A firm that rents welding equipment to small fabrication shops needs a floor-mounted six-axis welding robot arm. Hirers keep a unit for a few weeks and weld frames, brackets and racks in two shifts; then it moves on. Many have never used a robot. They drive torches into fixtures and run arms to their limits, so a knock at the torch must not wreck the wrist, and a runaway of the vertical axis must end at something solid. Grinding dust and spatter must stay out of gears, motors and terminals.

The arm comes with its own wire supply, feeder and torch. It plugs into the firm's cabinets (220 V three-phase servo drives) and 350 A MIG power sources. It bolts to floor plates with four M12 threads on a 250 mm square, and takes tools with an ISO 9409-1-31.5-4-M5 face.

The maker builds machinery and has its own machine shop. It can't make precision joint gearing, and tooling for any part must pay for itself within a year.

| Target | Value |
|---|---|
| Volume | 400 a year |
| Reach to wrist centre | 1.5 m nominal |
| Payload, torch included | 10 kg, centred up to 80 mm before the tool face and 50 mm off its axis |
| Speed | first three axes 150°/s, wrist axes 300°/s |
| Turn of vertical axis | ±150° |
| Repeatability | ±0.1 mm |
| Mass, with welding outfit | 190 kg at most |
| Wire | 0.8 to 1.2 mm, spools S200 to S300 of EN ISO 544 |
| Change of any motor on site | 2 h, one fitter |
| Works cost, without cabinet and power source | €7,000 |

## Design

**What 10 kg at 1.5 m asks of each joint**

I set the shoulder 105 mm ahead of the vertical axis, the lower arm at 600 mm, and the wrist centre 785 mm forward of and 105 mm above the elbow axis. Stretched out, that reaches 105 + 600 + √(785² + 105²) = 1,497 mm.

The payload alone loads the shoulder with 98 N × about 1.49 m = 146 N m. With the arm's own weight and the feeder I estimate 466 N m at the shoulder (J2) and 176 N m at the elbow (J3). A load centred 80 mm beyond the tool face adds 8 N m to each. At the wrist the load's centre lies at most √(180² + 50²) = 187 mm from the J5 axis: 18 N m, plus about 1 N m for the wrist itself.

**Gearing that repeats to a tenth**

A planetary gearbox with 3 arc minutes of play would let the torch wander 1.3 mm at 1.5 m. So J1 to J3 get bought cycloidal reducers and J4 to J6 strain wave units; the maker couldn't cut either.

| Axis | Motor | Ratio | Rated torque | Motor speed at full joint speed |
|---|---|---|---|---|
| J1 | 1.5 kW | 117 | 450 N m | 3,425 rpm at 175°/s |
| J2 | 1.5 kW | 161 | 600 N m | 4,700 rpm at 175°/s |
| J3 | 750 W | 137 | 245 N m | 4,220 rpm at 185°/s |
| J4 | 200 W | 100 | 39 N m | 5,500 rpm at 330°/s |
| J5 | 100 W | 96 | 22 N m | 5,760 rpm at 360°/s |
| J6 | 100 W | 60 | 11 N m | 6,000 rpm at 600°/s |

The J2 motor gives 4.8 × 161 × 0.8 = 618 N m, so the reducer's 600 N m governs. Cost decides the pairing: J1 and J2 share one motor, J5 and J6 another. All six have a brake and an absolute encoder.

**One-sided arm, no linkage, no balancer**

A linkage would let the J3 drive sit at the shoulder. That drive weighs about 7 kg and costs J2 only 7 × 9.81 × 0.6 = 41 N m, which J2 can spare. The linkage and its bearings lose on price, and so does a balancer.

A forked lower arm would be stiffer, but needs a second bearing at each end. I take a single arm beside the forearm and deal with its twist. A 100 N side push at the tool face has a lever of 885 mm on the upright arm. With an open channel section, which I estimate at 25 kN m/rad, the tool would move 3.1 mm. A 7 mm cast wall under the channel's cover closes 204 mm of its length to a box; at an estimated 89 kN m/rad the movement falls to 0.9 mm. The open ends remain the soft spots.

**Iron below, aluminium from the elbow on**

Base and turret are grey iron: cheap, damping, and no load on J2. The lower arm is ductile iron because it takes knocks and runaway loads. Elbow, forearm tube, fork and wrist are A356 aluminium, since every kilogram there hangs from J2 and J3.

All are sand cast. Patterns suit 400 sets a year; permanent dies of this size wouldn't pay back in one. From the lower arm on, most outer walls of the castings have draft of about 1.2° or more; most machined faces have 3 mm of stock. The flat covers, the J4 motor's bracket and the spool stand are laser-cut sheet, which needs no tooling.

**A way for the cables through a turning base**

A motor on the J1 axis would be simplest, but it blocks the only place where cables twist instead of wrapping. So the motor stands beside the axis and drives a hollow reducer through a 23:83 gear pair. The wheel comes with the reducer; the pinion is still listed as made in-house, and must go to a gear cutter. A fixed tube of 41 mm bore carries eight leads through the middle. They make a slack loop in the base; 0.7 m takes 165°, or 236° a metre, where the cable allows 360°.

Three trunks go on through a 30 mm conduit along the lower arm to sockets in the elbow. The conduit arches outside the elbow joint. I estimate its tightest radius at 48 mm against 45 allowed, and its clearance at 7 mm. That is too close to trust unmeasured: a trial conduit must show both over all of J3's range.

**Stopping a runaway**

A steel dog under the turret meets a polyurethane pad on a steel block at 166°, one degree past the range. Dog and block sit in milled pockets, so their screws don't carry the shear. I estimate 70 kN and a nominal 440 MPa in the steel, which yields at 650. The iron round the pockets and the J1 reducer's bearing have yet to be worked out for that force. J2 to J6 have only controller limits and brakes; that is a saving, and a risk with novice users. J2 and J3 must get buffered end stops too, and so far that need is missed: the energy of a runaway with the arm's weight behind it, the place and strength of the stops and the range they cost have to be worked out. Whether J4 needs a stop, as a runaway would twist its leads, must be settled too. The model that follows lacks these stops, the cap on the cable tube, the lifting fixture and the prop for work on J2 and J3, and all four hold up its release.

**Wrist motors in the fork**

Motors in the elbow would need nested shafts through J4. Instead, two 0.6 kg motors lie in the fork and cost J3 about 8 N m. Each drives a 6 mm belt on the outside of its own prong, one for J5, the other through a mitre pair for J6. J5's peak of 51 N m passes through two Ø5 dowels at 16 mm radius: 51 / 0.032 = 1.6 kN each.

The price is wiring. Four leads share a 19 mm tube through J4, which doesn't pass a plug beside the other leads. They go through with bare crimp contacts and get their plugs afterwards.

A bought collision mount with a switch stands between tool flange and torch, and is meant to give way before the wrist does.

**Spool on the turret, feeder on the elbow**

A 10.5 kg spool at the elbow would take 62 N m from J2. On the turret it takes none and still turns with the arm. Its hub accepts widths from 55 to 103 mm. The feeder sits on the elbow, so the torch cable stays short. It is live with welding voltage, so it stands on a 3 mm polycarbonate sheet and its screws pass the steel deck in nylon bushes.

**Building and mending it**

The base first gets the strips under its foot and the lip for the turret seam. The J1 reducer and dog go under the turret, and the turret onto the base. J2, the lower arm, the finished elbow, the forearm tube and the fork follow. The harness is drawn in from the elbow; the welding outfit comes last. The arm is to be lifted by a fixture, not yet drawn, on two turret lugs. The eye bolt is for the turret alone: it carries 140 kg and the arm weighs 168, so it comes out once the turret is on the base, and stays in the works.

The J1 to J3 motors come off from outside with their gears. The J4 motor lies on a sliding bracket under the elbow's hatch, which opens only once the feeder and its block are off. The wrist motors lie under two covers from one pattern. As each brake is in its motor, the arm must be propped before J2 or J3 is opened. A prop built to hold the estimated 474 N m at J2 and 184 N m at J3 twice over, so 948 and 368 N m, comes in the arm's box; setting it counts in the two hours. Its shape and the places where it bears on the arm have still to be drawn.

**Check against the brief**

- Volume: served by sand patterns, laser-cut sheet and turned parts.
- Reach: met as 1.5 m nominal; exactly 1,497 mm.
- Payload: met on holding torque. J2 about 474 of 600 N m, J3 184 of 245, J4 19 of 39, J5 19 of 22, J6 5 of 11. J5 has the least in hand.
- Speed: met by motor speed; 175°/s against 150 at the slowest main axis, 330°/s against 300 at the slowest wrist axis. J6 has no motor speed left at 600°/s. Acceleration under load is to be tested.
- Vertical axis: met, ±165° against ±150°.
- Repeatability: to be tested.
- Mass: met, 168 kg as estimated, or about 176 with an 18 kg S300 spool, against 190.
- Floor plate and tool face: met, 250 mm square and ISO 9409-1-31.5-4-M5.
- Cabinet and power source: matched in voltage and current, with 220 V motors and a 350 A torch. Whether the plugs and the encoders' protocol suit the cabinets must be asked of the firm.
- Wire and spools: met, with a contact tip and feed roll to suit each wire.
- Motor change: to be tested. The J4 motor, below the feeder, and the wrist motors, with their crimped leads, are the doubtful ones.
- Knock at the torch, and runaway of the vertical axis: to be tested. Runaway of J2 and J3: missed, for want of end stops.
- Dust: missed in the base, which is open round the leads at the top of the cable tube, so dust can reach the wiring and the plugs in the rear box. A slit rubber cap that turns with the leads must close the tube. How it grips them has to be worked out: they part 15 mm below the tube's mouth, and the signal trunk lies within 0.1 mm of the other two, which leaves no rubber between their holes. The base would also be open by 3 mm under its foot and by 2 mm at the turret seam. Four self-adhesive strips of 4 mm sponge rubber, squeezed by the floor plate, close the foot, and a lip turned from rubber, 1 mm higher than its gap, closes the seam; their tightness and the lip's drag on J1 are to be tested. Elsewhere dust and spatter are to be tested; lip seals, O-rings and sealed bearings guard the joints.
- Two shifts: not shown; the life of reducers, belts and cables and the air-cooled torch's duty at 350 A have to be worked out from a weld cycle.
- Works cost: not costed, nor is the patterns' payback within a year; both need priced parts before release. Shared motors, sand castings, untooled sheet parts and the missing linkage and balancer serve it.

Two limits for users remain. With the torch on, J4 and J6 may turn less than on the bare arm, and J5 only 105° toward the torch's side. And the encoders' battery must be changed with the 5 V supply on, because the board has only one cell.

design.py (build123d, millimetres) builds the pieces and their assembly, and ends with product, the parts list, where each made piece names the folder of its shop programs. Its other words: bodies: what moves as one, the first standing still; joins: how the copies of a body hold; joints: a tree, each at 0 in the pose drawn; couples: gears, screws, belts and cables; cables: drawn only; order: each copy with the way it comes from, and how far; show: about six seconds of the product at work; stands: false if it is held, hung or bolted down; mounted: what a wall, door or bench holds; yearly: how many are made in a year; spec: the ratings, loads, sizes and flows of such a product; drives: what moves each axis; tools: tool points with their payload. Part 1 of 5:

FILE: design.py
"""Six-axis MIG welding robot, 1.5 m reach, 10 kg payload, with spool, wire feeder and torch."""

import functools
import itertools
import math
from typing import NamedTuple

from build123d import *


X, Y, Z = Vector(1, 0, 0), Vector(0, 1, 0), Vector(0, 0, 1)
CUT = Mode.SUBTRACT
PITCH = {3: 0.5, 4: 0.7, 5: 0.8, 6: 1, 8: 1.25, 10: 1.5, 12: 1.75}  # metric coarse
CLEAR = {3: 3.4, 4: 4.5, 5: 5.5, 6: 6.6, 8: 9, 10: 11, 12: 14}  # clearance holes
STOCK = 3  # machining stock on cast faces
JIG_POINT = 0.3  # cone of the drill press's 118 degree drills, in diameters
DRAFT = math.tan(math.radians(1.2))


def polar(r, angle):
    return r * math.cos(math.radians(angle)), r * math.sin(math.radians(angle))


def ring(pcd, count, start=0):
    return [polar(pcd / 2, start + 360 * k / count) for k in range(count)]


def grid(xs, ys):
    return [(x, y) for x in xs for y in ys]


def seat(way, x=0, y=0, z=0):
    """A face that looks along way."""
    return Plane(origin=(x, y, z), x_dir=Y if abs(way.X) > 0.99 else X, z_dir=way)


def side(y):
    """The side view (x, z) at y; it looks toward -y."""
    return seat(-Y, y=y)


class Holes(NamedTuple):
    """A pattern of holes in a face. kind: drill, blind, ream, tap or tap through. sink: (diameter, depth) of a counterbore, or (diameter, 0) of a countersink."""
    face: Plane
    spots: list
    d: float
    depth: float
    kind: str = "drill"
    sink: tuple = None
    pitch: float = None
    point: float = 0.18  # depth of the drill's cone, in diameters

    @property
    def lead(self):
        return self.pitch or PITCH[self.d]

    @property
    def core(self):
        return round(self.d - self.lead + 0.001, 1)

    @property
    def drill_depth(self):
        return self.depth + {"tap": 2.5 * self.lead if self.kind == "tap" else 0, "ream": 1}.get(self.kind, 0)

    def places(self, lift=0):
        return [self.face.location * Pos(x, y, lift) for x, y in self.spots]


def tapped(face, spots, m, engaged):
    """Blind threads for screws that go in by engaged."""
    return Holes(face, spots, m, engaged + 2 * PITCH[m], "tap")


def clearance(face, spots, m, depth, sink=None):
    return Holes(face, spots, CLEAR[m], depth, sink=sink)


def radial(r, angle, z):
    """A place on a drum about z, looking outward."""
    return Plane(origin=(*polar(r, angle), z), x_dir=Z, z_dir=(*polar(1, angle), 0))


def zero_hole(face):
    """Each joint has one on both sides of its seam; at the joint's zero they line up, and take the two pins of a setting gauge."""
    return Holes(face, [(0, 0)], 3, 2.5, "blind", point=JIG_POINT)


class Bore(NamedTuple):
    """Steps (diameter, depth) below a face, the widest first, with lead-in chamfers on all but the shallow ones."""
    face: Plane
    steps: list
    chamfer: float = 0.8

    def led_in(self, k):
        return k == 0 or self.steps[k][1] - self.steps[k - 1][1] >= 5


class Turned(NamedTuple):
    """Steps (diameter, z at their end) from z = start upward, outside and inside, with chamfered corners."""
    start: float
    outside: list
    inside: list = ()
    chamfer: float = 0.5

    @property
    def end(self):
        return self.outside[-1][1]

    def contour(self, inner=False):
        steps, way = (self.inside or [(0, self.end)], -1) if inner else (self.outside, 1)
        points, z = [], self.start
        for k, (d, to) in enumerate(steps):
            r = d / 2
            for at, other, along in ((z, k - 1, 1), (to, k + 1, -1)):
                rise = way * (d - steps[other][0]) / 2 if 0 <= other < len(steps) else self.chamfer
                c = min(self.chamfer, rise) if rise > 0 and d else 0
                points += [(r - way * c, at), (r, at + along * c)][::along] if c else [(r, at)]
            z = to
        return [p for k, p in enumerate(points) if k == 0 or math.dist(p, points[k - 1]) > 1e-6]


class Bent(NamedTuple):
    """Sheet seen along its bends: the corners of its middle line, its thickness and inner radius."""
    line: list
    t: float
    r: float


class Servo(NamedTuple):
    """An AC servo motor with brake and encoder: flange, shaft and the lengths of its three sections."""
    frame: float
    pilot: float
    pcd: float
    screw: int
    flange: float
    shaft: float
    reach: float
    key: float
    stator: float
    brake: float
    encoder: float
    plug: float


class Cycloid(NamedTuple):
    """A two-stage cycloidal reducer, measured from the seat of its case toward its output."""
    flange_d: float
    flange: float
    body_d: float
    rear: float
    front: float
    out_d: float
    out: float
    bore: float
    screw: int
    case_spots: list


# ---- Axes
SHOULDER_X, SHOULDER_Z = 105, 413  # J2 from J1 and from the floor
ARM_L = 600  # J2 to J3
RISE = 105  # J3 to the forearm's axis
FOREARM_L = 785  # J3 to the wrist centre
FLANGE_L = 100  # wrist centre to the tool flange
LEAN = 33
WRIST_DOWN = 90
ELBOW_X, ELBOW_Z = SHOULDER_X - polar(ARM_L, LEAN)[1], SHOULDER_Z + polar(ARM_L, LEAN)[0]
FLOOR = Location()
ARM = Pos(SHOULDER_X, 0, SHOULDER_Z) * Rot(0, -90 - LEAN, 0)  # x runs from J2 to J3
ELBOW = Pos(ELBOW_X, 0, ELBOW_Z)
WRIST = ELBOW * Pos(FOREARM_L, 0, RISE)

# ---- Motors, reducers and bearings
SERVO_1500 = Servo(100, 95, 115, 8, 12, 19, 40, 6, 84, 36, 28, 24)
SERVO_750 = Servo(80, 70, 90, 6, 8, 19, 35, 6, 70, 28, 28, 20)
SERVO_200 = Servo(60, 50, 70, 4, 7, 11, 25, 0, 52, 26, 20, 10)
SERVO_100 = Servo(40, 30, 46, 4, 6, 8, 21, 0, 54, 24, 18, 8)
PILOT_H = 2.5  # height of a motor's pilot
SHAFT_TAP, SHAFT_TAP_L = 6, 14  # thread in the end of a keyed shaft
J1_RV = Cycloid(222, 22, 182, 18, 44, 150, 50, 57, 8, ring(208, 12, 15))
J2_RV = Cycloid(183, 18, 160, 14, 44, 140, 54, 33, 6, ring(171, 16, 11.25))
J3_RV = Cycloid(133, 18, 113, 14, 38, 94, 48, 33, 5, ring(123, 16, 11.25))
J1_RATIO, J2_RATIO, J3_RATIO = 32.54, 161, 137
J4_RATIO, J5_RATIO, J6_RATIO = 50, 80, 50
CORD, O_RING_Z = 2.5, -6  # cord of all O-rings, and their place on the cases' spigots
SQUEEZED = 0.8 * CORD  # depth of every O-ring's groove or recess
HUB_RECESS, TUBE_RECESS, J1_RECESS, PORT_RECESS = 47, 52, 75, 13  # O-rings inside the screw circles and round the grease ports
PILOT_RECESS, PILOT_LEDGE = PILOT_H + SQUEEZED, 8  # an O-ring lies under the pilots of the J1, J2 and J3 motors
PLUG_SEAL = (10.2, 13.9, 1)  # DIN 7603 A
INPUT_SHORT = 14  # an input gear ends so far inside its reducer
B688, B6807, B6811, B6818 = (8, 16, 5), (35, 47, 7), (55, 72, 9), (90, 115, 13)  # bore, outside, width
TIGHT, SLIDING, FLOAT = 0.01, 0.02, 0.5  # a bearing is tight on the ring that turns; its other ring slides, and has end float
JOURNAL, SMALL_SEAT, END_PLAY = B688[0] + 0.004, B688[1] + 0.01, 0.1  # the small ones: k5 on the shaft, G6 in the seat, and the float of a pair
J1_SEAL, J5_SEAL, CROSS_SEAL, NOSE_SEAL = (45, 55, 7), (10, 16, 4), (10, 14, 3), (40, 46, 4)  # lip seals: shaft, outside, width
SEAL_GRIP = 0.06  # their rubber is larger than its seat
TRACK_W = 6  # the hardened and ground band under the lips on cross shaft and tool flange
DOWEL_PROUD = 4  # less than any pilot is deep, so that the pilot leads
BELT_PITCH, BELT_BACK, BELT_LAND = 3, 0.8, 0.38  # HTD 3M
GROOVE_DEPTH, GROOVE_R, GROOVE_FLARE, TIP_R = 1.28, 0.91, 7, 0.3  # its pulleys' grooves: depth, radius of the root, angle of each flank, radius of the tips
J4_BELT, J5_BELT, J6_BELT = (24, 48, 67, 9), (20, 24, 133, 6), (20, 24, 92, 6)  # teeth of motor pulley, driven pulley and belt; width

# ---- Base
FOOT_W, FOOT_T, FOOT_R, FOOT_PAD, FOOT_RELIEF = 282, 21, 14, 62, 3
FOOT_STRIP = 137  # the strips' outer edge, from the J1 axis
ANCHOR_PITCH = 250
DRUM_R, DRUM_WALL, WELL_R = 142, 11, 133
RING_R, RING_Z, RING_TOP, BASE_H = 166, 134, 150, 152
DECK_Z = (82, 98)  # the floor that carries the J1 reducer
J1_SEAT_Z, J1_UNDER_Z, UNDER_CUT = 104, 80, 158
BOX_X, BOX_W, BOX_Z, BOX_WALL, BOX_ROOF_X = -231, 176, (19, 127), 16, -176
LINTEL = (12, 8)  # width and height of the bar on which connector plate and hood meet
BASE_UNDER, BOX_REAR, BOX_TOP = seat(-Z, z=J1_UNDER_Z), seat(-X, x=BOX_X, z=sum(BOX_Z) / 2), seat(Z, z=BOX_Z[1])
BOX_FLOOR_Z, HARNESS_X, HARNESS_SLEEVE = BOX_Z[0] + 8, -152, (32, 37, 24)  # the harness is clamped here, and twists from here to the turret
CONDUIT_D, CONDUIT_BORE, HARNESS_D, SADDLE_W, SADDLE_FOOT = 30, 25, HARNESS_SLEEVE[1] - 1, 16, 11
SADDLE_SPOTS, HARNESS_SPOTS = (grid((0,), (-d / 2 - SADDLE_FOOT, d / 2 + SADDLE_FOOT)) for d in (CONDUIT_D, HARNESS_D + 4))
CLINCH_NUT = (6.4, 8.7, 2)  # M5: shank, body and height
BASE_BOND = (-203, 50)  # earth screw
J1_OUT_SPOTS, J1_DOWEL_SPOT = ring(120, 9), [(-60, 0)]
PLATE_SPOTS = grid((-80, 80), (-42, 0, 42))
HOOD_SPOTS = grid((-216, -188), (-77.5, 77.5))
J1_TUBE = Turned(-5, [(74, 0), (J1_SEAL[0], 174)], [(41, 174)], 0.6)
CABLE_BUSH, BUSH_FLARE = Turned(-10, [(J1_TUBE.inside[0][0] + 0.08, 0), (50, 4)], [(38, 4)], 0.4), 4  # a bell mouth in each end of that tube
J1_TUBE_SPOTS = ring(62, 4, 45)
ANCHOR_HOLES = clearance(seat(Z, z=FOOT_T), grid(*[(-ANCHOR_PITCH / 2, ANCHOR_PITCH / 2)] * 2), 12, FOOT_T, (20, 1))
J1_OUT_HOLES = clearance(BASE_UNDER, J1_OUT_SPOTS, 10, J1_SEAT_Z - J1_UNDER_Z)
J1_TUBE_HOLES = tapped(BASE_UNDER, J1_TUBE_SPOTS, 5, 7)
J1_DOWEL_HOLE = Holes(seat(Z, z=J1_SEAT_Z), J1_DOWEL_SPOT, 8, 10, "ream")
RING_HOLES = Holes(seat(Z, z=RING_TOP), [p for p in ring(310, 12, 15) if p[0] > -140], 6, 9, "tap")
HARNESS_HOLES = clearance(seat(-Z, x=HARNESS_X, z=BOX_Z[0]), HARNESS_SPOTS, 5, BOX_FLOOR_Z - BOX_Z[0])
BASE_BOND_HOLE = Holes(seat(-Z, *BASE_BOND, BOX_Z[0]), [(0, 0)], 6, BOX_FLOOR_Z - BOX_Z[0], "tap through")
PLATE_HOLES = tapped(BOX_REAR, PLATE_SPOTS, 5, 9)
HOOD_HOLES = tapped(BOX_TOP, HOOD_SPOTS, 5, 8)
J1_PILOT_H = 5
J1_PILOT = Bore(seat(Z, z=J1_SEAT_Z + J1_PILOT_H), [(J1_RV.out_d, J1_PILOT_H), (J1_RECESS, J1_PILOT_H + SQUEEZED)])
J1_TUBE_BORE = Bore(BASE_UNDER, [(TUBE_RECESS, SQUEEZED), (J1_SEAL[0] + 0.2, J1_SEAT_Z - J1_UNDER_Z)])
DECK_DRAINS = Holes(seat(Z, z=DECK_Z[1]), [polar(108, hand * angle) for angle in (22, 68, 114, 150) for hand in (-1, 1)], 8, DECK_Z[1] - DECK_Z[0])
J1_PORT_R, J1_PORT_ANGLE = 60, 100  # old grease leaves under the J1 reducer, and runs through the floor to a plug in the drum
J1_PORT = polar(J1_PORT_R, J1_PORT_ANGLE)
J1_PORT_BORE, J1_PORT_HOLE = Bore(seat(Z, *J1_PORT, J1_SEAT_Z), [(PORT_RECESS, SQUEEZED)], 0.3), Holes(seat(Z, z=J1_SEAT_Z), [J1_PORT], 6, J1_SEAT_Z - sum(DECK_Z) / 2)
J1_DRAIN = Holes(radial(DRUM_R, J1_PORT_ANGLE, sum(DECK_Z) / 2), [(0, 0)], 10, 10, "tap", pitch=1)
J1_DRAIN_WAY = Holes(J1_DRAIN.face, [(0, 0)], J1_DRAIN.core, DRUM_R - J1_PORT_R + 3, "blind", point=JIG_POINT)
J1_ZERO_ANGLE = 130
BASE_ZERO = zero_hole(radial(RING_R, J1_ZERO_ANGLE, (RING_Z + RING_TOP) / 2))

# ---- J1 end stop: a steel dog under the turret meets a polyurethane pad on a steel block, 1 degree past the range. Both sit in pockets that take the shear.
# A runaway at full speed, load and reach brings 280 J: the pad takes 70 J and the arm's spring the rest, with 70 kN on dog and block
# That is a nominal 440 MPa at most in the roots of tooth and post, whose steel yields at 650.
STOP_X, STOP_L, STOP_CORNER, STOP_T, STOP_Z, STOP_PLAY = (88, 128), 72, 10, 15, DECK_Z[1], 0.05  # the block's plate, and the height of its top
STOP_BOSS_Z, ROOT_R = 74, 3  # underside of the base below the block; fillet at the roots of post, tooth and heel
POST_X, POST_ANGLE, STOP_H = (94.5, 127.5), 4.7, 24.5
PAD_X, PAD_ANGLE, PAD_GRIP, PAD_H = (92.5, 129.5), 9.75, 0.2, STOP_H - ROOT_R
DOG_R, DOG_ANGLE, DOG_SUNK, DOG_FOOT, DOG_NECK, DOG_NECK_W = (112.5, 130), 23, 10, 19, 30.5, 64  # heights count down from the turret
HEEL_X, HEEL_W, HEEL_TOP = (93, 107.5), 38, J1_RV.flange + 0.5  # the heel backs the whole tooth, between the heads of two of the reducer's screws
TOOTH_X, TOOTH_ANGLE, TOOTH_END = (94, 129), 4.25, 53
STOP_SEAT = Plane(origin=(0, 0, STOP_Z - STOP_T), x_dir=-X, z_dir=Z)
STOP_SPOTS, DOG_SPOTS = grid((sum(STOP_X) / 2,), (-25, 25)), [polar(sum(DOG_R) / 2, angle) for angle in (-20, 20)]
STOP_HOLES = clearance(seat(-Z, z=STOP_BOSS_Z), [(-x, y) for x, y in STOP_SPOTS], 10, STOP_Z - STOP_T - STOP_BOSS_Z, (18, 1))
BASE_HOLES = [ANCHOR_HOLES, DECK_DRAINS, J1_OUT_HOLES, J1_TUBE_HOLES, J1_DOWEL_HOLE, RING_HOLES, STOP_HOLES, HARNESS_HOLES, BASE_BOND_HOLE, PLATE_HOLES, HOOD_HOLES,
              J1_PORT_HOLE, J1_DRAIN, J1_DRAIN_WAY, BASE_ZERO]

# ---- Rear box: hood, lid, connector plate and battery board
HOOD_X, HOOD_W, HOOD_H, LID_FRONT = (-227, -149), 168, 60, -172
HOOD = Bent([(HOOD_X[1], 1 - HOOD_W / 2), (HOOD_X[0] + 1, 1 - HOOD_W / 2), (HOOD_X[0] + 1, HOOD_W / 2 - 1), (HOOD_X[1], HOOD_W / 2 - 1)], 2, 2)
LID = Bent([(HOOD_X[0], HOOD_H + 1), (LID_FRONT - 1, HOOD_H + 1), (LID_FRONT - 1, 0.5)], 2, 2)
LID_APRON, LID_NOTCH, PLATE_T = HOOD_W - 2 * HOOD.t - 1, 7, 4
TAB_X, TAB_L, TAB_PLAY = -202, 12, 0.2  # a tab on each side of the hood keys it to the lid
LID_SPACER = (5.3, 8, HOOD_H)
POWER_AT, POWER_CUT, POWER_SPOTS = (-14, 22), (86, 35), grid((-51.5, 51.5), (-16, 16))  # heavy-duty connector, size 16B
SIGNAL_AT, SIGNAL_CUT, SIGNAL_SPOTS = (-14, -27), 33, grid((-15.9, 15.9), (-15.9, 15.9))  # MS3102 receptacle, shell 22
EARTH_SPOTS, LUG_RING, LUG_L = [(56, 22), (-52, -15)], (6.4, 11, 0.8), 17  # a stud for the protective earth and one for the screens
BOARD_W, BOARD_H, BOARD_T, BOARD_SPOTS = 130, 48, 1.6, grid((-60, 60), (-19, 19))
BOARD_PLUGS, PLUG_ROW, STANDOFF_L = {"trunk": -45, "inlet": -16, "J1": 15, "J2": 45}, -3, 8
SCREEN_PLUG = (-50, -15)  # for the strap that earths the screens
CELL_AT, CELL_SPOTS = (0, 12.5), [(-23.25, 6), (23.25, -6)]  # holder of an AA cell, and its rivets
BOARD_WALL = seat(X, x=HOOD_X[0], z=HOOD_H / 2)  # on the hood

# ---- Turret
TURRET_R, TURRET_Z, TURRET_TOP, TURRET_EDGE = 138, 154, 250, 16
SKIRT_R, SKIRT_TOP, CHEEK_BLEND = 144, 160, 14  # the drum flares at its foot, and the upright blends into the deck
CHAMBER_R, CHAMBER_Z = 122, (178, 234)  # gear chamber
CHAMBER_X, CHAMBER_Y = 102, 116  # its flat walls, behind which lie the grease window and the screws of dog and spool stand
PAD_Z = 252  # seats of the J1 motor and of the lip seal
GEAR_M, PINION_TEETH, CENTRE_TEETH, BACKLASH = 1.5, 23, 83, 0.1
J1_OFFSET, J1_BEARING_Z, CENTRE_GEAR_Z = GEAR_M * (PINION_TEETH + CENTRE_TEETH) / 2, 205, (183, 196)
J1_MOTOR_ANGLE = 145
J1_MOTOR = Plane(origin=(*polar(J1_OFFSET, J1_MOTOR_ANGLE), PAD_Z), x_dir=(*polar(1, J1_MOTOR_ANGLE), 0), z_dir=Z)
PINION_Z, PINION_FACE = 182, 15
PINION_SEAT = PAD_Z - SERVO_1500.reach - PINION_Z
PINION = Turned(0, [(GEAR_M * (PINION_TEETH + 2), PINION_FACE), (27, 29), (32, 62)], [(CLEAR[SHAFT_TAP], PINION_SEAT), (SERVO_1500.shaft, 62)])
KEY_DEPTH, KEYWAY_L = 2.8, 26  # DIN 6885
CHEEK_Y, CHEEK_T, HOUSING_R, HOUSING_BACK = -68, 22, 112, -14  # the upright that carries J2
J2_SEAT_Y, J2_FLOOR_Y, J2_MOTOR_Y = -40, -25, -6
J2_SEAT, J2_MOTOR = seat(-Y, SHOULDER_X, J2_SEAT_Y, SHOULDER_Z), seat(Y, SHOULDER_X, J2_MOTOR_Y, SHOULDER_Z)
CRADLE_T, CRADLE_EDGE = 13, [(100, 215), (90, 243, 30), (48, 292, 80), (21, 335, 60), (8, 372, 25), (-34, 425, 30), (-50, 480)]  # front wall, and its far edge (y, z)
JUNCTION_Y, JUNCTION_WALL = -139, 8
JUNCTION = [(-32, 196, 6), (78, 196, 6), (78, 246, 8), (8, 294, 8), (-32, 294, 8)]  # side box for the harness
JUNCTION_ROOM = [(-19, 244, 4), (66, 244, 2), (5, 286, 4), (-19, 286, 6)]
CHEEK_WINDOW = (-19, 13, 260, 288)
TRUNKS = {"elbow": (11, -10, 279), "wrist": (11, 4, 279), "signal": (8, -3, 267)}  # diameter, and x and z in the window's grommet
GROMMET_L, GROMMET_LIP, GROMMET_GRIP, GROMMET_SLIT = 8, 3, 0.7, 1
POST_SPOT, POST_SPACER, TIE_D, TIE_Z = polar(43, 45), (5.3, 10, 60), 30, 300  # the leads of J1 and J2 are tied to a post
TIE_STRAP, TIE_HEAD = (7.6, 1.6), (11.8, 12, 7.6)
TURRET_BOND = (62, 14)  # earth screw
JUNCTION_SPOTS = [(-25, 222), (-25, 284), (70, 206), (70, 230)]
SLOPE = math.degrees(math.atan2(JUNCTION[3][1] - JUNCTION[2][1], JUNCTION[2][0] - JUNCTION[3][0]))
OUTLET = Plane(origin=(43, -116, 270), x_dir=(polar(1, SLOPE)[0], 0, -polar(1, SLOPE)[1]), z_dir=(polar(1, SLOPE)[1], 0, polar(1, SLOPE)[0]))
EYE_AT, EYE_Z, EYE_BOSS = (-68, -88), 303, 32
LUG_R, LUG_RIB = 12, (144, 16, 196)  # reach, width and foot of the rib
LUG_W, LUGS = 34, [(-47, 160, 240, 256), (46, 178, 257, 279)]  # for the transport fixture: angle, reach, underside, top
TOP_LUG = (100, -43, 40, 42, 533)  # x, y, length, width, top
WINDOW_Z, WINDOW_W, WINDOW_H, WINDOW_X = 203, 44, 30, 112
SPOOL_PAD = seat(Y, x=-12, y=141, z=214)
SPOOL_PAD_SPOTS = grid((-24, 24), (-14, 14))
TURRET_UNDER = seat(-Z, z=TURRET_Z)
J1_CASE_HOLES = tapped(TURRET_UNDER, J1_RV.case_spots, 8, 13)
DOG_SEAT = TURRET_UNDER.offset(-DOG_SUNK)
DOG_HOLES = tapped(DOG_SEAT, DOG_SPOTS, 10, 16)
HARNESS_POST_HOLE, TURRET_BOND_HOLE = tapped(seat(Z, z=TURRET_TOP), [POST_SPOT], 5, 10), tapped(seat(Z, z=TURRET_TOP), [TURRET_BOND], 6, 7)
J1_MOTOR_HOLES = Holes(J1_MOTOR, ring(SERVO_1500.pcd, 4, 45), 8, 15.5, "tap")
J2_CASE_HOLES = tapped(J2_SEAT, J2_RV.case_spots, J2_RV.screw, 12)
J2_MOTOR_HOLES = tapped(J2_MOTOR, ring(SERVO_1500.pcd, 4, 45), 8, 10)  # blind, as all that end near a grease room
JUNCTION_HOLES = tapped(side(JUNCTION_Y), JUNCTION_SPOTS, 5, 7)
SPOOL_PAD_HOLES = tapped(SPOOL_PAD, SPOOL_PAD_SPOTS, 8, 10)
EYE_HOLE = tapped(seat(Z, *EYE_AT, EYE_Z), [(0, 0)], 8, 13)
LUG_HOLES = [Holes(seat(Z, z=top), [polar(reach - 10, angle)], 10, top - under + 3, "tap through") for angle, reach, under, top in LUGS]
TOP_LUG_HOLES = Holes(seat(Z, *TOP_LUG[:2], TOP_LUG[4]), grid((-10, 10), (-8,)), 6, 9, "tap")
CHEEK_HOLE = Holes(side(CHEEK_Y), [(106, 288)], 8, 10, "tap")
J1_FILL = Holes(seat(X, WINDOW_X, 0, WINDOW_Z), [(0, 0)], 10, 12, "tap through", pitch=1)
J1_VENT = Holes(seat(Z, z=PAD_Z), [(-78, -32)], 10, PAD_Z - CHAMBER_Z[1], "tap through", pitch=1)
J2_DRAIN = Holes(J2_MOTOR, [(0, 68)], 10, J2_MOTOR_Y - J2_FLOOR_Y, "tap through", pitch=1)
OUTLET_HOLE = Holes(OUTLET, [(0, 0)], CONDUIT_D, JUNCTION_WALL)
MOUTH_R = 2  # both fittings of the conduit line their holes, and end in a rounded mouth
OUTLET_HOLES = Holes(OUTLET, grid((-20, 20), (0,)), 4, JUNCTION_WALL + 1, "tap through")
J1_CASE_BORE = Bore(TURRET_UNDER, [(J1_RV.body_d, CHAMBER_Z[0] - TURRET_Z)], 1.5)
J1_BEARING_BORE = Bore(seat(-Z, z=J1_BEARING_Z), [(B6811[1] + SLIDING, B6811[2] + FLOAT), (66, B6811[2] + 2)])
J1_SEAL_BORE = Bore(seat(Z, z=PAD_Z), [(J1_SEAL[1], J1_SEAL[2]), (J1_SEAL[0] + 3, PAD_Z - J1_BEARING_Z - B6811[2])], 0.1)
J1_MOTOR_BORE = Bore(J1_MOTOR, [(SERVO_1500.pilot, PILOT_RECESS), (44, PAD_Z - CHAMBER_Z[1])])
J2_CASE_BORE = Bore(J2_SEAT.offset(J2_SEAT_Y - CHEEK_Y), [(J2_RV.flange_d + 2, J2_SEAT_Y - CHEEK_Y), (J2_RV.body_d, J2_FLOOR_Y - CHEEK_Y)], 1.5)
J2_MOTOR_BORE = Bore(J2_MOTOR, [(SERVO_1500.pilot, PILOT_RECESS)])
TURRET_BORES = [J1_CASE_BORE, J1_BEARING_BORE, J1_SEAL_BORE, J1_MOTOR_BORE, J2_CASE_BORE, J2_MOTOR_BORE]
TURRET_ZEROS = [zero_hole(radial(TURRET_R, J1_ZERO_ANGLE, SKIRT_TOP + 12)), zero_hole(seat(-X, SHOULDER_X - HOUSING_R, CHEEK_Y + 12, SHOULDER_Z))]  # J1 and J2
TURRET_HOLES = [J1_CASE_HOLES, DOG_HOLES, HARNESS_POST_HOLE, TURRET_BOND_HOLE, J1_MOTOR_HOLES, J2_CASE_HOLES, J2_MOTOR_HOLES, JUNCTION_HOLES, SPOOL_PAD_HOLES, EYE_HOLE, *LUG_HOLES, TOP_LUG_HOLES,
                CHEEK_HOLE, J1_FILL, J1_VENT, J2_DRAIN, OUTLET_HOLE, OUTLET_HOLES, *TURRET_ZEROS]
COVER_T = 3

# ---- Lower arm
HUB_R, HEAD_R, ARM_W, ARM_WALL = 98, 66, 94, 8
HUB_BACK, HUB_FACE, HEAD_BACK, HEAD_FACE, WEB_BACK, WEB_FACE, RIM_Y, ARM_PARTING = -70, -116, -58, -92, -92, -101, -162, -96
CHANNEL = (137, 417)  # the covered length
ROOF_X, ROOF_T = (208, 412), 7  # under the cover, a cast wall closes the channel to a box, which takes about 89 kN m a radian in twist
J2_OUT_Y, J3_SEAT_Y = J2_SEAT_Y - J2_RV.out, -16
J3_OUT_Y = J3_SEAT_Y - J3_RV.out
CLUSTER_R, CLUSTER_STEP, CLUSTER_ANGLE = 45, 15, 37
J2_OUT_SPOTS = [polar(math.hypot(CLUSTER_R + u, v), CLUSTER_ANGLE + 120 * k + math.degrees(math.atan2(v, CLUSTER_R + u)))
                for k in range(3) for u, v in [(0, 0), *ring(2 * CLUSTER_STEP, 4)]]
J3_OUT_SPOTS = [polar(38, mid + a) for mid in (90, 270) for a in (-36, -12, 12, 36)]
J2_DOWEL_SPOT, J3_DOWEL_SPOT = polar(56, CLUSTER_ANGLE + 60), (-38, 0)
CHANNEL_SPOTS = grid((CHANNEL[0] + 14, CHANNEL[1] - 14), (-39, 39))
SADDLE_SEATS = [seat(-Y, 190, -122, 0), seat(-Y, 512, -110, 0)]
J2_OUT_HOLES = clearance(side(HUB_FACE), J2_OUT_SPOTS, 8, J2_OUT_Y - HUB_FACE, (14, 1))
J3_OUT_HOLES = clearance(seat(-Y, ARM_L, HEAD_FACE), J3_OUT_SPOTS, 8, J3_OUT_Y - HEAD_FACE, (14, 8))
J2_DOWEL_HOLE = Holes(seat(Y, y=J2_OUT_Y), [(J2_DOWEL_SPOT[0], -J2_DOWEL_SPOT[1])], 8, 10, "ream")
J3_DOWEL_HOLE = Holes(seat(Y, ARM_L, J3_OUT_Y), [J3_DOWEL_SPOT], 8, 10, "ream")
J2_PORT = (30, -18)  # the nipple feeds a port in the output
J2_FILL = Holes(side(HUB_FACE), [J2_PORT], 6, J2_OUT_Y - HUB_FACE, "tap through", (10, 1))
J3_FILL = Holes(seat(-Y, ARM_L, HEAD_FACE), [(12, 0)], 6, J3_OUT_Y - HEAD_FACE, "tap through", (10, 1))
CHANNEL_HOLES = tapped(side(RIM_Y), CHANNEL_SPOTS, 4, 8)
SADDLE_HOLES = [tapped(face, SADDLE_SPOTS, 5, 8.5) for face in SADDLE_SEATS]
HUB_BORE = Bore(seat(Y, y=HUB_BACK), [(J2_RV.body_d + 4, 17), (J2_RV.out_d, HUB_BACK - J2_OUT_Y), (HUB_RECESS, HUB_BACK - J2_OUT_Y + SQUEEZED)])
HEAD_BORE = Bore(seat(Y, ARM_L, HEAD_BACK), [(J3_RV.out_d, HEAD_BACK - J3_OUT_Y), (HUB_RECESS, HEAD_BACK - J3_OUT_Y + SQUEEZED)])
PORT_BORE = Bore(seat(Y, J2_PORT[0], J2_OUT_Y, J2_PORT[1]), [(PORT_RECESS, SQUEEZED)], 0.3)
WEB_HOLES = Holes(side(WEB_FACE - 8), grid((150, 168, 420), (-22, 22)), 8, 23)  # drains of the channel
ARM_ZEROS = [zero_hole(seat(Z, 0, -84, HUB_R)), zero_hole(seat(Z, ARM_L, -78, HEAD_R))]  # J2 and J3
ARM_HOLES = [*ARM_ZEROS, WEB_HOLES, J2_OUT_HOLES, J3_OUT_HOLES, J2_DOWEL_HOLE, J3_DOWEL_HOLE, J2_FILL, J3_FILL, CHANNEL_HOLES, *SADDLE_HOLES]
CHANNEL_T, SADDLE_T, SADDLE_R, SADDLE_TIP = 2, 1.5, 2, 6
SADDLE_D = CONDUIT_D - 1  # the saddles squeeze the conduit, so that it can't slide

# ---- Elbow
DRUM3_R, DRUM3_FACE, DRUM3_BACK, NOTCH_R = 86, -54, 14, 90
RELIEF, WEB_EDGE, RIB_EDGE = (72, 86, 10), 8, 4  # x, z and radius of the square corner of the relief for the lower arm; the rounded edges of web and rib
J3_FLOOR_Y, J3_MOTOR_Y = 4, 20
EBOX_X, EBOX_Y, EBOX_Z, EBOX_WALL = (-50, 142), (-64, 90), (56, 152), 7
ROOM_FRONT, ROOM_FLOOR, ELBOW_BOND = 122, 65, (-24, 50)  # the room in the box, and its earth screw
COLLAR_R, COLLAR_X = 62, (128, 180)
TRAY_PAD = (96, 146, 92, 171)  # x from, x to, width, top
J4_SEAT_X = 146
J4_AXIS, J3_SEAT, J3_MOTOR = seat(X, z=RISE), side(J3_SEAT_Y), seat(Y, y=J3_MOTOR_Y)
J4_SEAT = J4_AXIS.offset(J4_SEAT_X)
HATCH_X, HATCH_Y = (-38, 88), (-34, 79)  # service opening in the top
BREATHER_AT = (-14, -12)
ELBOW_TOP, ELBOW_REAR = seat(Z, z=EBOX_Z[1] + 1), seat(-X, EBOX_X[0] - 1, 13, 116)
HATCH_COVER = (HATCH_X[0] - 8, HATCH_X[1] + 6.5, HATCH_Y[0] - 11, HATCH_Y[1] + 10.5, 5)
HATCH_SPOTS = grid((HATCH_X[0] + 8, 25, HATCH_X[1] - 8), (HATCH_Y[0] - 5, HATCH_Y[1] + 5.5))
REAR_COVER = (150, 56)
REAR_OPENING, REAR_SPOTS = (110, 36), grid((-62, 62), (-20, 20))
INLET = seat(-Y, 80, EBOX_Y[0], 114)  # where the conduit enters
INLET_W, INLET_T, INLET_SPOTS = 46, 4, grid((-17, 17), (-17, 17))
FITTING_CUFF, FITTING_THREAD, FITTING_L = (34, 6), (32, 1.5), 8  # the straight fitting: diameter and height outside; its thread and the length of that
SOCKET_SEAT, SOCKET_BLOCK, SOCKET_PITCH, SOCKET_PLUG = seat(Z, 21, -32, 97), (30, 40, 40), 13, (14, 11)  # the trunks end in sockets under the hatch
SOCKET_SPOTS, SOCKET_FOOT = grid((-9, 9), (25,)), (10, 4)
CLIP_SEAT, CLIP_BOSS = seat(Z, 44, -21, SOCKET_SEAT.origin.Z), (18, 20, 4)  # a clip earths the signal trunk's screen just before the sockets
CLIP_W, CLIP_T, CLIP_LOOP_Y, CLIP_SPOT = 10, 0.8, -6, (0, 4)
J4_FLOOR = seat(Z, z=66)
J4_BRACKET_SPOTS = [(56, 8), (72, 8)]
TRAY_SEAT = seat(Z, z=TRAY_PAD[3])
TRAY_SPOTS = grid((106, 136), (-36, 36))
GLAND_SEAT = seat(Y, -27, EBOX_Y[1], 104)
J4_FLANGE_D, J4_FLANGE_T, J4_BODY_D, J4_REAR, J4_OUT, J4_OUT_D, J4_INPUT_END, J4_BORE = 110, 9, 90, 27.5, 21, 76, 33.5, 29  # hollow strain wave unit, size 25
J4_CASE_SPOTS, J4_OUT_SPOTS, J4_INPUT_SPOTS = ring(102, 12, 15), ring(57, 12), ring(35.5, 6)
J3_CASE_HOLES = tapped(J3_SEAT, J3_RV.case_spots, J3_RV.screw, 12)
J3_MOTOR_HOLES = tapped(J3_MOTOR, ring(SERVO_750.pcd, 4, 45), 6, 8)
ELBOW_BOND_HOLE = Holes(seat(Z, z=ROOM_FLOOR), [ELBOW_BOND], 6, ROOM_FLOOR - EBOX_Z[0], "tap through")
J3_DRAIN = Holes(J3_MOTOR, [(-48, 0)], 10, J3_MOTOR_Y - J3_FLOOR_Y, "tap through", pitch=1)
RING_SPOTS, RING_T = ring(159, 6, 30), 2  # the ring that covers the J3 reducer's screws
J3_FACE_HOLES = tapped(side(DRUM3_FACE), RING_SPOTS, 3, 6)
J4_CASE_HOLES = tapped(J4_SEAT, J4_CASE_SPOTS, 4, 7)
HATCH_HOLES = Holes(ELBOW_TOP, HATCH_SPOTS, 4, 8.4, "tap")
REAR_HOLES = tapped(ELBOW_REAR, REAR_SPOTS, 4, 7)
INLET_BORE = Bore(INLET, [(FITTING_THREAD[0] + 1, EBOX_WALL + 1)], 0.5)
INLET_HOLES = Holes(INLET, INLET_SPOTS, 4, EBOX_WALL, "tap through")
J4_BRACKET_HOLES = tapped(J4_FLOOR, J4_BRACKET_SPOTS, 6, 12)
TRAY_HOLES = tapped(TRAY_SEAT, TRAY_SPOTS, 6, 12.5)
GLAND_HOLES = Holes(GLAND_SEAT, [(0, 27), (0, 0), (0, -27)], 20, EBOX_WALL, "tap through", pitch=1.5)
SOCKET_HOLES, CLIP_HOLE = tapped(SOCKET_SEAT, SOCKET_SPOTS, 4, 8), tapped(CLIP_SEAT, [CLIP_SPOT], 4, 9)
ELBOW_ZEROS = [zero_hole(seat(-X, -DRUM3_R, -40, 0)), zero_hole(seat(-Y, 164, -COLLAR_R, RISE))]  # J3 and J4
J3_CASE_BORE = Bore(side(DRUM3_FACE), [(J3_RV.flange_d + 2, J3_SEAT_Y - DRUM3_FACE), (J3_RV.body_d, J3_FLOOR_Y - DRUM3_FACE)], 1)
J3_MOTOR_BORE = Bore(J3_MOTOR, [(SERVO_750.pilot, PILOT_RECESS)])
COLLAR_BORE = Bore(J4_AXIS.offset(COLLAR_X[1]), [(B6818[1] + SLIDING, B6818[2] + FLOAT), (J4_FLANGE_D + 1, COLLAR_X[1] - J4_SEAT_X), (J4_BODY_D, COLLAR_X[1] - J4_SEAT_X + J4_REAR + 1)], 0.5)
ELBOW_HOLES = [J3_CASE_HOLES, J3_MOTOR_HOLES, J3_DRAIN, J3_FACE_HOLES, J4_CASE_HOLES, HATCH_HOLES, REAR_HOLES, INLET_HOLES, J4_BRACKET_HOLES, ELBOW_BOND_HOLE, TRAY_HOLES, GLAND_HOLES,
               SOCKET_HOLES, CLIP_HOLE, *ELBOW_ZEROS]

# ---- J4 drive
J4_MOTOR_X, J4_BELT_X, SLIDE = 86, 106.5, 2
J4_BRACKET = Bent([(46, 2), (J4_MOTOR_X + 2, 2), (J4_MOTOR_X + 2, 70)], 4, 4)
J4_PULLEY = Turned(-3, [(J4_BORE - 0.04, 0), (round(J4_BELT[1] * BELT_PITCH / math.pi - 2 * BELT_LAND, 2), 12)], [(25, 12)], 0.1)
J4_OUT_X, HUB_END = J4_SEAT_X + J4_OUT, 195
SPIGOT_D, SPIGOT_L, J4_WEB = 70, 5, 14
J4_HUB = Turned(-2, [(39.96, 0), (B6818[0] + TIGHT, B6818[2]), (96, B6818[2] + 1.5), (2 * COLLAR_R, HUB_END - J4_OUT_X)], [(24.2, J4_WEB), (SPIGOT_D, HUB_END - J4_OUT_X)], 0.6)
GUIDE_TUBE = Turned(-87, [(23, -J4_WEB), (24, 0), (46, 3)], [(19, 3)], 0.6)
GUIDE_SPOTS = ring(36, 3)

# ---- Forearm tube and wrist fork
TUBE_R, TUBE_BORE, TUBE_FLANGE_R, TUBE_L, TUBE_FLANGES = 39, 31, 51, 249, (10, 26)
RIB_R, RIB_W = 46, 20
TUBE_SPOTS, TUBE_DOWEL = [polar(45.5, 90 * k + a) for k in range(4) for a in (27, 45, 63)], [(42, 0)]
HUB_FRONT, TUBE_FRONT, TUBE_REAR = seat(Z, z=J4_HUB.end), seat(X, x=TUBE_L), seat(-X)
J4_HUB_HOLES = [clearance(seat(Z, z=J4_WEB), J4_OUT_SPOTS, 4, J4_WEB), tapped(seat(Z, z=J4_WEB), GUIDE_SPOTS, 3, 5), tapped(HUB_FRONT, TUBE_SPOTS, 5, 6), Holes(HUB_FRONT, TUBE_DOWEL, 5, 6, "ream")]
HUB_ZERO = zero_hole(radial(COLLAR_R, 180, J4_HUB.end - 7))
TUBE_HOLES = [clearance(seat(-X), TUBE_SPOTS, 5, TUBE_FLANGES[0]), Holes(TUBE_REAR, TUBE_DOWEL, 5, 6, "ream"), tapped(TUBE_FRONT, TUBE_SPOTS, 5, 10), Holes(TUBE_FRONT, TUBE_DOWEL, 5, 6, "ream")]
TUBE_SOCKET = Bore(TUBE_FRONT, [(SPIGOT_D, SPIGOT_L + 1)])
FORK_X = HUB_END + TUBE_L - FOREARM_L  # its rear face, from the wrist centre
FORK_R, FORK_Y, FORK_SPAN, GAP_Y, GAP_X = 45, 48, 185, 32.5, -72
BAY_X, BAY_Y, BAY_Z = (-204, -80), 38, 38  # motor bay
NEAR_FACE, FAR_FACE, FORK_REAR = side(-FORK_Y), seat(Y, y=FORK_Y), seat(-X, x=FORK_X)
COVER_SPOTS = [(40.5, 0), (-FORK_SPAN - 40.5, 0), *grid((-22, -FORK_SPAN / 2, 22 - FORK_SPAN), (-39.5, 39.5))]
COVER_RIM, COVER_H, COVER_DOME, COVER_CROWN, SCALLOP_R = 6, 26, 41, 16, 4.4  # the screws sit in scallops of the dome
COVER_WALL, COVER_ROOM, ROOM_CROWN = 3.5, 34, 9
WRIST_BELT_Y = 58
MOTOR_PLATE, MOTOR_PLATE_SPOTS = (66, 50, 3), grid((-26.5, 26.5), (-20, 20))
MOTOR_WINDOW = (45, -21.5, 30)  # length, bottom and top
J5_D, J5_OUT_D, J5_CASE_Y, J5_OUT_Y = 70, 52, -43, -19.5  # flat strain wave unit, size 20
J5_CASE_SPOTS, J5_OUT_R = ring(62, 8, 22.5), 16
J5_OUT_SPOTS = [polar(J5_OUT_R, mid + a) for mid in (0, 180) for a in (-45, 0, 45)]
J5_DOWEL_SPOTS = ring(2 * J5_OUT_R, 2, 90)  # at J5's peak of 51 N m each dowel takes 1.6 kN
ADAPTER_R, ADAPTER_TAIL, ADAPTER_W, ADAPTER_T = 36, 70, 54, FORK_Y + J5_CASE_Y
ADAPTER_SPOTS = grid((-62, -46), (-19, 19))
ADAPTER_SPIGOT, ADAPTER_BOSS = (44, 5), (22, 4.7)  # diameter and height: the spigot centres it in the reducer, the boss holds the bearing close to the pulley
J5_BEARING_Z, J5_PLUG_Z = (-8.5, 13), (5.5, 11.5)  # the input's two bearings, and the wave generator between them, from the reducer's rear face
SEAT_D, SEAT_SPOTS = 48, ring(55, 4, 45)  # J6 bearing seat
CROSS_BEARING_Z, J6_BEARING_Z = (21.5, 46.8), (21.5, 40.5)  # the two bearings of the cross shaft and of the J6 shaft, from the wrist centre
BEARING_SEAT = Turned(CROSS_BEARING_Z[0], [(B6807[0] - SLIDING, 31.5 + FLOAT), (38, 33), (SEAT_D - 0.03, FORK_Y), (61.6, CROSS_BEARING_Z[1] + B688[2])],
                      [(SMALL_SEAT, CROSS_BEARING_Z[0] + B688[2]), (12.5, 42.5), (CROSS_SEAL[1], CROSS_BEARING_Z[1] - END_PLAY), (SMALL_SEAT, CROSS_BEARING_Z[1] + B688[2])], 0.4)

# ---- Wrist
WRIST_R, WRIST_Y, NECK_Z, NECK_BLEND = 43, 31.5, 44, 4
J5_WEB, J5_GROOVE = 6, (40, HUB_RECESS)  # the wall on the J5 output, and the groove of its O-ring
J6_D, J6_L, J6_OUT_D, J6_OUT_Z, J6_SPOTS = 62, 18, 44, 64, ring(55.5, 6)  # flat strain wave unit, size 17
J6_PILOT, J6_RIM = (48, 2), 4  # its case centres the nose, and the rim of its output the tool flange
NECK = seat(-Z, z=-NECK_Z)
MITRE_TEETH, MITRE_M, MITRE_BACK, MITRE_FACE, MITRE_SET = 20, 1, 20, 5, 16.5
SPACER = Turned(0, [(10.5, 1.5)], [(8.1, 1.5)], 0.1)
SHAFT_D, FLAT_DEPTH = 8, 0.5
GENERATOR_HUB, GENERATOR_Z, GENERATOR_RECESS = (14, 3), (4, 13), (13, 9.5)  # J6's wave generator, from the neck: diameter and start of its hub, its cam, the recess for its screw
END_WASHER, END_GAP = (4.3, 12, 1), 0.3  # ISO 7093; the shaft ends short of it, so that the screw clamps generator, spacer and bearing against the shoulder
CROSS_SHAFT, J6_SHAFT = (  # a bearing is pressed on from each end, up to the thick middle; gears, pulley and generator slide on
    Turned(8, [(SHAFT_D - SLIDING, near), (JOURNAL, near + B688[2]), (CROSS_SEAL[0], far), (JOURNAL, far + B688[2]), (SHAFT_D - SLIDING, end)], chamfer=0.3)
    for (near, far), end in ((CROSS_BEARING_Z, 69), (J6_BEARING_Z, NECK_Z + GENERATOR_RECESS[1] - END_GAP)))
CROSS_FLATS, J6_FLATS = [(8, 19.5), (62, CROSS_SHAFT.end)], [(8, 19.5), (46.5, J6_SHAFT.end)]
J6_SHAFT_THREAD = tapped(seat(Z, z=J6_SHAFT.end), [(0, 0)], 4, 7)
CARTRIDGE_END = J6_BEARING_Z[1] + B688[2]
CARTRIDGE = Turned(J6_BEARING_Z[0], [(23.97, 41), (39.97, CARTRIDGE_END)], [(SMALL_SEAT, J6_BEARING_Z[0] + B688[2]), (13.5, J6_BEARING_Z[1] - END_PLAY), (SMALL_SEAT, CARTRIDGE_END)], 0.4)
NOSE = Turned(0, [(J6_D, 6), (49, 21)], [(J6_PILOT[0], J6_PILOT[1] + 0.5), (J6_OUT_D + 1, 6.5), (40.8, 21 - NOSE_SEAL[2]), (NOSE_SEAL[1], 21)], 0.4)
TOOL_FLANGE = Turned(0, [(39.97, FLANGE_L - J6_OUT_Z)], [(0, 10), (20, FLANGE_L - J6_OUT_Z)], 0.6)  # ISO 9409-1-31.5-4-M5
J6_OUT_SPOTS, ISO_SPOTS, ISO_DOWEL, J6_DOWEL = ring(12.4, 4), ring(31.5, 4, 45), [(15.75, 0)], [(-15, 0)]
TOOL_FACE = seat(Z, z=TOOL_FLANGE.end)
TOOL_FLANGE_HOLES = [clearance(seat(-Z), J6_OUT_SPOTS, 4, 10), Holes(seat(-Z), J6_DOWEL, 4, 6, "ream"), tapped(TOOL_FACE, ISO_SPOTS, 5, 8), Holes(TOOL_FACE, ISO_DOWEL, 5, 6, "ream")]
WRIST_BORES = [Bore(side(-WRIST_Y), [(J5_D + 2, WRIST_Y + J5_OUT_Y - 1.5), (J5_OUT_D, WRIST_Y + J5_OUT_Y)], 0.5),
               Bore(seat(Y, y=WRIST_Y), [(B6807[1] - TIGHT, B6807[2]), (42, WRIST_Y - J5_OUT_Y - J5_WEB)], 0.5), Bore(NECK, [(HUB_RECESS, SQUEEZED), (40, 3), (24, 28)], 0.5)]
WRIST_HOLES = [clearance(side(J5_OUT_Y), J5_OUT_SPOTS, 4, J5_WEB), tapped(NECK, J6_SPOTS, 3, 6), Holes(side(J5_OUT_Y), J5_DOWEL_SPOTS, 5, J5_WEB, "ream")]
WRIST_PORTS = [Holes(Plane(origin=(x, 0, z), x_dir=Y, z_dir=(x, 0, z)), [(0, 0)], 6, 12, "tap") for x, z in (polar(WRIST_R, -30), polar(WRIST_R, 150))]  # grease in and out
WRIST_WAYS = [Holes(port.face, port.spots, port.core, WRIST_R - 20) for port in WRIST_PORTS]
FORK_ZERO, WRIST_ZERO = zero_hole(seat(-Z, 0, 40, -FORK_R)), zero_hole(seat(-X, -WRIST_R, 22, 0))
NOSE_ZERO, FLANGE_ZERO = zero_hole(radial(NOSE.outside[1][0] / 2, 0, 13)), zero_hole(radial(TOOL_FLANGE.outside[0][0] / 2, 0, 23))

# ---- Torch and its mount
MOUNT_ADAPTER_T, MOUNT_PILOT = 9, (20, 3)
MOUNT_ADAPTER = Turned(-6, [(19.97, 0), (46, MOUNT_ADAPTER_T), (MOUNT_PILOT[0] - 0.03, MOUNT_ADAPTER_T + MOUNT_PILOT[1])], chamfer=0.5)
MOUNT_SPOTS = ring(37, 4, 17)
MOUNT_D, MOUNT_L, STEM_L = 51, 44, 11
BRACKET_Z = FLANGE_L + MOUNT_ADAPTER_T + MOUNT_L + STEM_L  # top of the cranked bracket, below the wrist centre
BRACKET_W, BRACKET_T, BRACKET_BACK, BRACKET_X, BRACKET_DROP, BRACKET_BEND = 22, 16, 14, 58, 74, 32
TORCH_X, TORCH_D, CLAMP_Z, CLAMP_H, CLAMP_W, CLAMP_END, CLAMP_SLIT = 93, 22, 208, 32, 30, 116, 2
CLAMP_SPOTS = [(0, -8), (0, 8)]
NECK_ANGLE, NECK_BEND, NECK_STRAIGHTS, NECK_D = 39, 55, (43, 38), 14
HOLDER_L, NOZZLE_L = 19, 41

# ---- Wire feeder, on the elbow
TRAY = (23, 192, 124, 17)  # insulating block: x from, x to, width, thickness
DECK = (36, 188, 120, 6)  # steel plate on it
DECK_TOP = TRAY_PAD[3] + TRAY[3] + DECK[3]
DECK_SPOTS = [*grid((46,), (-50, 50)), (160, -50)]
FEEDER_X, FEEDER_Z, FEEDER_R, FEEDER_FACE, WIRE_Y, ROLL_R = 135, 256, 52, -28, 45, 15
FEEDER_SPOTS = grid((FEEDER_X - 42, FEEDER_X + 42), (-14, 16))
FEEDER_FOOT = (FEEDER_X - 48, FEEDER_X + 48, -21, 23)

# The feeder is live. It stands on an insulating sheet and its screws pass the deck in bushes, so that deck, gas valve and strip are dead.
SHEET_T, SHEET_RIM = 3, 5
FEEDER_BUSH = Turned(-3, [(14, 0), (8, DECK[3] + SHEET_T - 0.5)], [(5.2, DECK[3] + SHEET_T - 0.5)], 0.3)
BUSH_HOLE, BUSH_POCKET = FEEDER_BUSH.outside[1][0] + 0.3, (16, 10)  # the live heads lie in closed pockets of the block
BRUSH_CAP, MOTOR_BOSS = Turned(-4, [(8, 0), (11, 5)]), (76, 6)  # the caps' four-lobed boss: width over its corners, and height
BRUSH_THREADS = Holes(seat(-Y, FEEDER_X, FEEDER_FACE - MOTOR_BOSS[1], FEEDER_Z), ring(46, 4, 180)[:3], BRUSH_CAP.outside[0][0], 6, "tap", pitch=1)
WIRE_Z = FEEDER_Z + ROLL_R
VALVE_Y, VALVE_Z, TAB_Y, TAB_RELIEF = -51, 222, -30, DECK[3]
TAB_STEP = (-42, 26, 4)  # above its wide foot the valve's tab narrows: edge, height and radius
DECK_TAB = Bent([(DECK[0], DECK[3] / 2), (DECK[1] - DECK[3] / 2, DECK[3] / 2), (DECK[1] - DECK[3] / 2, 64)], DECK[3], DECK[3])
STRIP_W, STRIP_SPOTS = 24, [(70, WIRE_Y), (170, WIRE_Y)]  # two M6 on bare faces hold 300 N of side pull at the band
STRIP = Bent([(58, 1.5), (192, 1.5), (498, 97.5), (590, 97.5), (628, 92)], 3, 12)  # its tip droops, so that it doesn't cut the cable
TIP_WAY, TIP_SCREW_BACK = (Vector(*STRIP.line[-1]) - Vector(*STRIP.line[-2])).normalized(), 14
STRIP_TIP = Plane(origin=(STRIP.line[-1][0], 0, STRIP.line[-1][1]), x_dir=(TIP_WAY.X, 0, TIP_WAY.Y), z_dir=(-TIP_WAY.Y, 0, TIP_WAY.X)).offset(STRIP.t / 2)
TIP_HOLE = clearance(STRIP_TIP, [(-TIP_SCREW_BACK, 0)], 3, STRIP.t)
TORCH_CABLE_D, BAND_X = 27, 570
WRAP_PITCH, WRAP_W, WRAP_T = 16, 11, 1.2  # the spiral band round that cable
GAS_BARB = (19, -3, 8)  # where the gas hose ends on the torch's plug

# ---- Spool, on the turret
SPOOL_AT, SPOOL_D, SPOOL_W, SPOOL_BORE, SPOOL_BARREL, COIL_D = (-84, 445), 220, 75, 52, 104, 200
STAND_T = 6
STAND_Y = SPOOL_PAD.origin.Y + STAND_T
GUIDE_FOOT, GUIDE_L, GUIDE_ANGLE, GUIDE_W = (-94, 506), 152, 127, 28
GUIDE_TOP = tuple(a + b for a, b in zip(GUIDE_FOOT, polar(GUIDE_L, GUIDE_ANGLE)))
GUIDE_ARM_SPOTS = [(0, 0), (24, 0)]
GUIDE_POST = Turned(0, [(20, 66)], chamfer=1)  # it insulates the live wire from the robot
NIPPLE_AT, NIPPLE_ANGLE = 50, 29
NIPPLE = Turned(-28, [(7, -10), (7.95, 10), (10, 14), (6, 36)], [(3.5, 36)], 0.6)
SPINDLE = Turned(0, [(45, 7), (19.9, 78), (8, 114)], chamfer=0.6)
SPINDLE_SPOTS = ring(32, 3, 90)
# The hub takes the spools of EN ISO 544, S200 (55 wide) to S300 (103 wide): bore 50.5 to 53, drive hole 10 at a radius of 44.5
HUB_FLANGE, SPOOL_WIDTHS, DRIVE_PIN_R, DRIVE_HOLE, HUB_NUT_T = 7, (55, 103), 44.5, 10.5, 16
SPOOL_HUB = Turned(0, [(108, HUB_FLANGE), (50.3, HUB_FLANGE + SPOOL_WIDTHS[0] - 6), (47, HUB_FLANGE + SPOOL_WIDTHS[0] - 2), (50, HUB_FLANGE + SPOOL_WIDTHS[1] + 14)],
                   [(20.1, 74), (30, HUB_FLANGE + SPOOL_WIDTHS[1] + 14)], 0.8)
DRIVE_PIN_HOLE = Holes(seat(Z, z=HUB_FLANGE), [(DRIVE_PIN_R, 0)], 7.9, HUB_FLANGE)
HUB_NUT = Turned(0, [(70, HUB_NUT_T)], [(SPOOL_HUB.outside[-1][0], HUB_NUT_T)], 1.2)
DRAG_T, DRAG_SPRING = 1, (2, 15, 4, 20, 16)  # friction washer; wire, outside, coils, free and fitted length
SPRING_SLEEVE = Turned(0, [(10.5, DRAG_SPRING[4] - 0.3)], [(8.2, DRAG_SPRING[4] - 0.3)], 0.1)  # guides the spring and limits the hub's end float


# ======== Features that the pieces share

def corners(points, closed=True):
    """Edges along points (x, y) or (x, y, corner radius)."""
    spots, ends = [Vector(*p[:2]) for p in points], []
    for k, p in enumerate(spots):
        if len(points[k]) < 3 or not points[k][2]:
            ends.append((p, None, p))
            continue
        a, b, r = (spots[k - 1] - p).normalized(), (spots[(k + 1) % len(spots)] - p).normalized(), points[k][2]
        half = math.acos(a.dot(b)) / 2
        ends.append((p + a * (r / math.tan(half)), p + (a + b).normalized() * (r / math.sin(half) - r), p + b * (r / math.tan(half))))
    edges = []
    for k, (first, middle, last) in enumerate(ends):
        if middle is not None:
            edges.append(Edge.make_three_point_arc(first, middle, last))
        if (closed or k < len(ends) - 1) and (last - ends[(k + 1) % len(ends)][0]).length > 1e-6:
            edges.append(Edge.make_line(last, ends[(k + 1) % len(ends)][0]))
    return edges


def outline(points):
    face = Face(Wire(corners(points)))
    return face if face.normal_at().Z > 0 else -face


def oblong(x0, x1, y0, y1, r=0):
    return outline([(x0, y0, r), (x1, y0, r), (x1, y1, r), (x0, y1, r)])


def square(w, h, r=0):
    return oblong(-w / 2, w / 2, -h / 2, h / 2, r)


def disc(d, x=0, y=0):
    return Face(Wire.make_circle(d / 2, Plane(origin=(x, y, 0))))


def pad(face, shape, height, mode=Mode.ADD):
    """Extrudes a flat shape from a face, outward (or inward, if height is negative)."""
    return extrude(face * shape, amount=abs(height), dir=face.z_dir * math.copysign(1, height), mode=mode)


def spin(face, points, mode=Mode.ADD):
    """Revolves points (r, height[, corner radius]) about the normal of a face."""
    return revolve(Plane(origin=face.origin, x_dir=face.x_dir, z_dir=-face.y_dir) * outline(points), Axis(face.origin, face.z_dir), mode=mode)


def skim(face, shape, height=STOCK + 2):
    """Mills the stock off a cast face."""
    pad(face, shape, height, CUT)


def drill(*patterns):
    tools = []
    for h in patterns:
        r, deep = h.d / 2, h.drill_depth
        if h.kind == "tap":
            wall = [(r, -h.depth), (h.core / 2, -h.depth), (h.core / 2, -deep), (0, -deep - h.point * h.core)]
        elif h.kind in ("ream", "blind"):
            wall = [(r, -deep), (0, -deep - h.point * h.d)]
        else:
            wall = [(r, -deep - 1), (0, -deep - 1)]
        mouth = [(r, 1)]
        if h.sink:
            big, low = h.sink[0] / 2, -h.sink[1]
            mouth = [(big, 1), (big, low), (r, low or r - big)]
        tool = Solid.revolve(Plane.XZ * outline([(0, 1), *mouth, *wall]), 360, Axis.Z)
        tools += [place * tool for place in h.places()]
    add(tools, mode=CUT)


def bore(*bores):
    for b in bores:
        points, top, c = [(0, 0.01), (b.steps[0][0] / 2 + b.chamfer, 0.01)], 0, b.chamfer
        for k, (d, depth) in enumerate(b.steps):
            points += [(d / 2 + c, -top), (d / 2, -top - c), (d / 2, -depth)] if b.led_in(k) else [(d / 2, -top), (d / 2, -depth)]
            top = depth
        spin(b.face, [*points, (0, -top)], CUT)


def turn(shape):
    spin(Plane.XY, shape.contour() + shape.contour(inner=True)[::-1])


def band(bent):
    """The section of a bent sheet."""
    line, sides = [Vector(*p) for p in bent.line], []
    ways = [(b - a).normalized() for a, b in zip(line, line[1:])]
    for hand in (1, -1):
        points = []
        for k, p in enumerate(line):
            a, b = ways[max(k - 1, 0)], ways[min(k, len(ways) - 1)]
            q = p + Z.cross(a + b) * (hand * bent.t / 2 / (1 + a.dot(b)))
            bend = a.cross(b).Z
            points.append((q.X, q.Y, 0 if abs(bend) < 1e-6 else bent.r + bent.t * (bend * hand < 0)))
        sides += points[::hand]
    return outline(sides)


def spur(teeth):
    """An involute wheel of module GEAR_M with a tooth on +x."""
    pitch = GEAR_M * teeth / 2
    base, tip, root = pitch * math.cos(math.radians(20)), pitch + GEAR_M, pitch - 1.25 * GEAR_M
    radii = [max(base, root) + (tip - max(base, root)) * k / 4 for k in range(5)]
    flank, edges = [(r, flank_angle(r, pitch, GEAR_M)) for r in radii], []
    for k in range(teeth):
        at = lambda r, a: Vector(*polar(r, a + 360 * k / teeth))
        rising, falling, foot = [at(r, -a) for r, a in flank], [at(r, a) for r, a in flank[::-1]], flank[0][1]
        edges += [Edge.make_spline(rising), Edge.make_three_point_arc(rising[-1], at(tip, 0), falling[0]), Edge.make_spline(falling)]
        edges.append(Edge.make_three_point_arc(at(root, foot), at(root, 180 / teeth), at(root, 360 / teeth - foot)))
        if base > root:
            edges += [Edge.make_line(at(root, -foot), rising[0]), Edge.make_line(falling[-1], at(root, foot))]
    return Face(Wire(edges))


def flank_angle(r, pitch, module):
    """Half the angle that a 20 degree involute tooth fills at radius r."""
    involute = lambda a: math.tan(a) - a
    pressure = math.radians(20)
    return math.degrees((math.pi * module / 2 - BACKLASH / 2) / (2 * pitch) + involute(pressure) - involute(math.acos(min(1, pitch * math.cos(pressure) / r))))
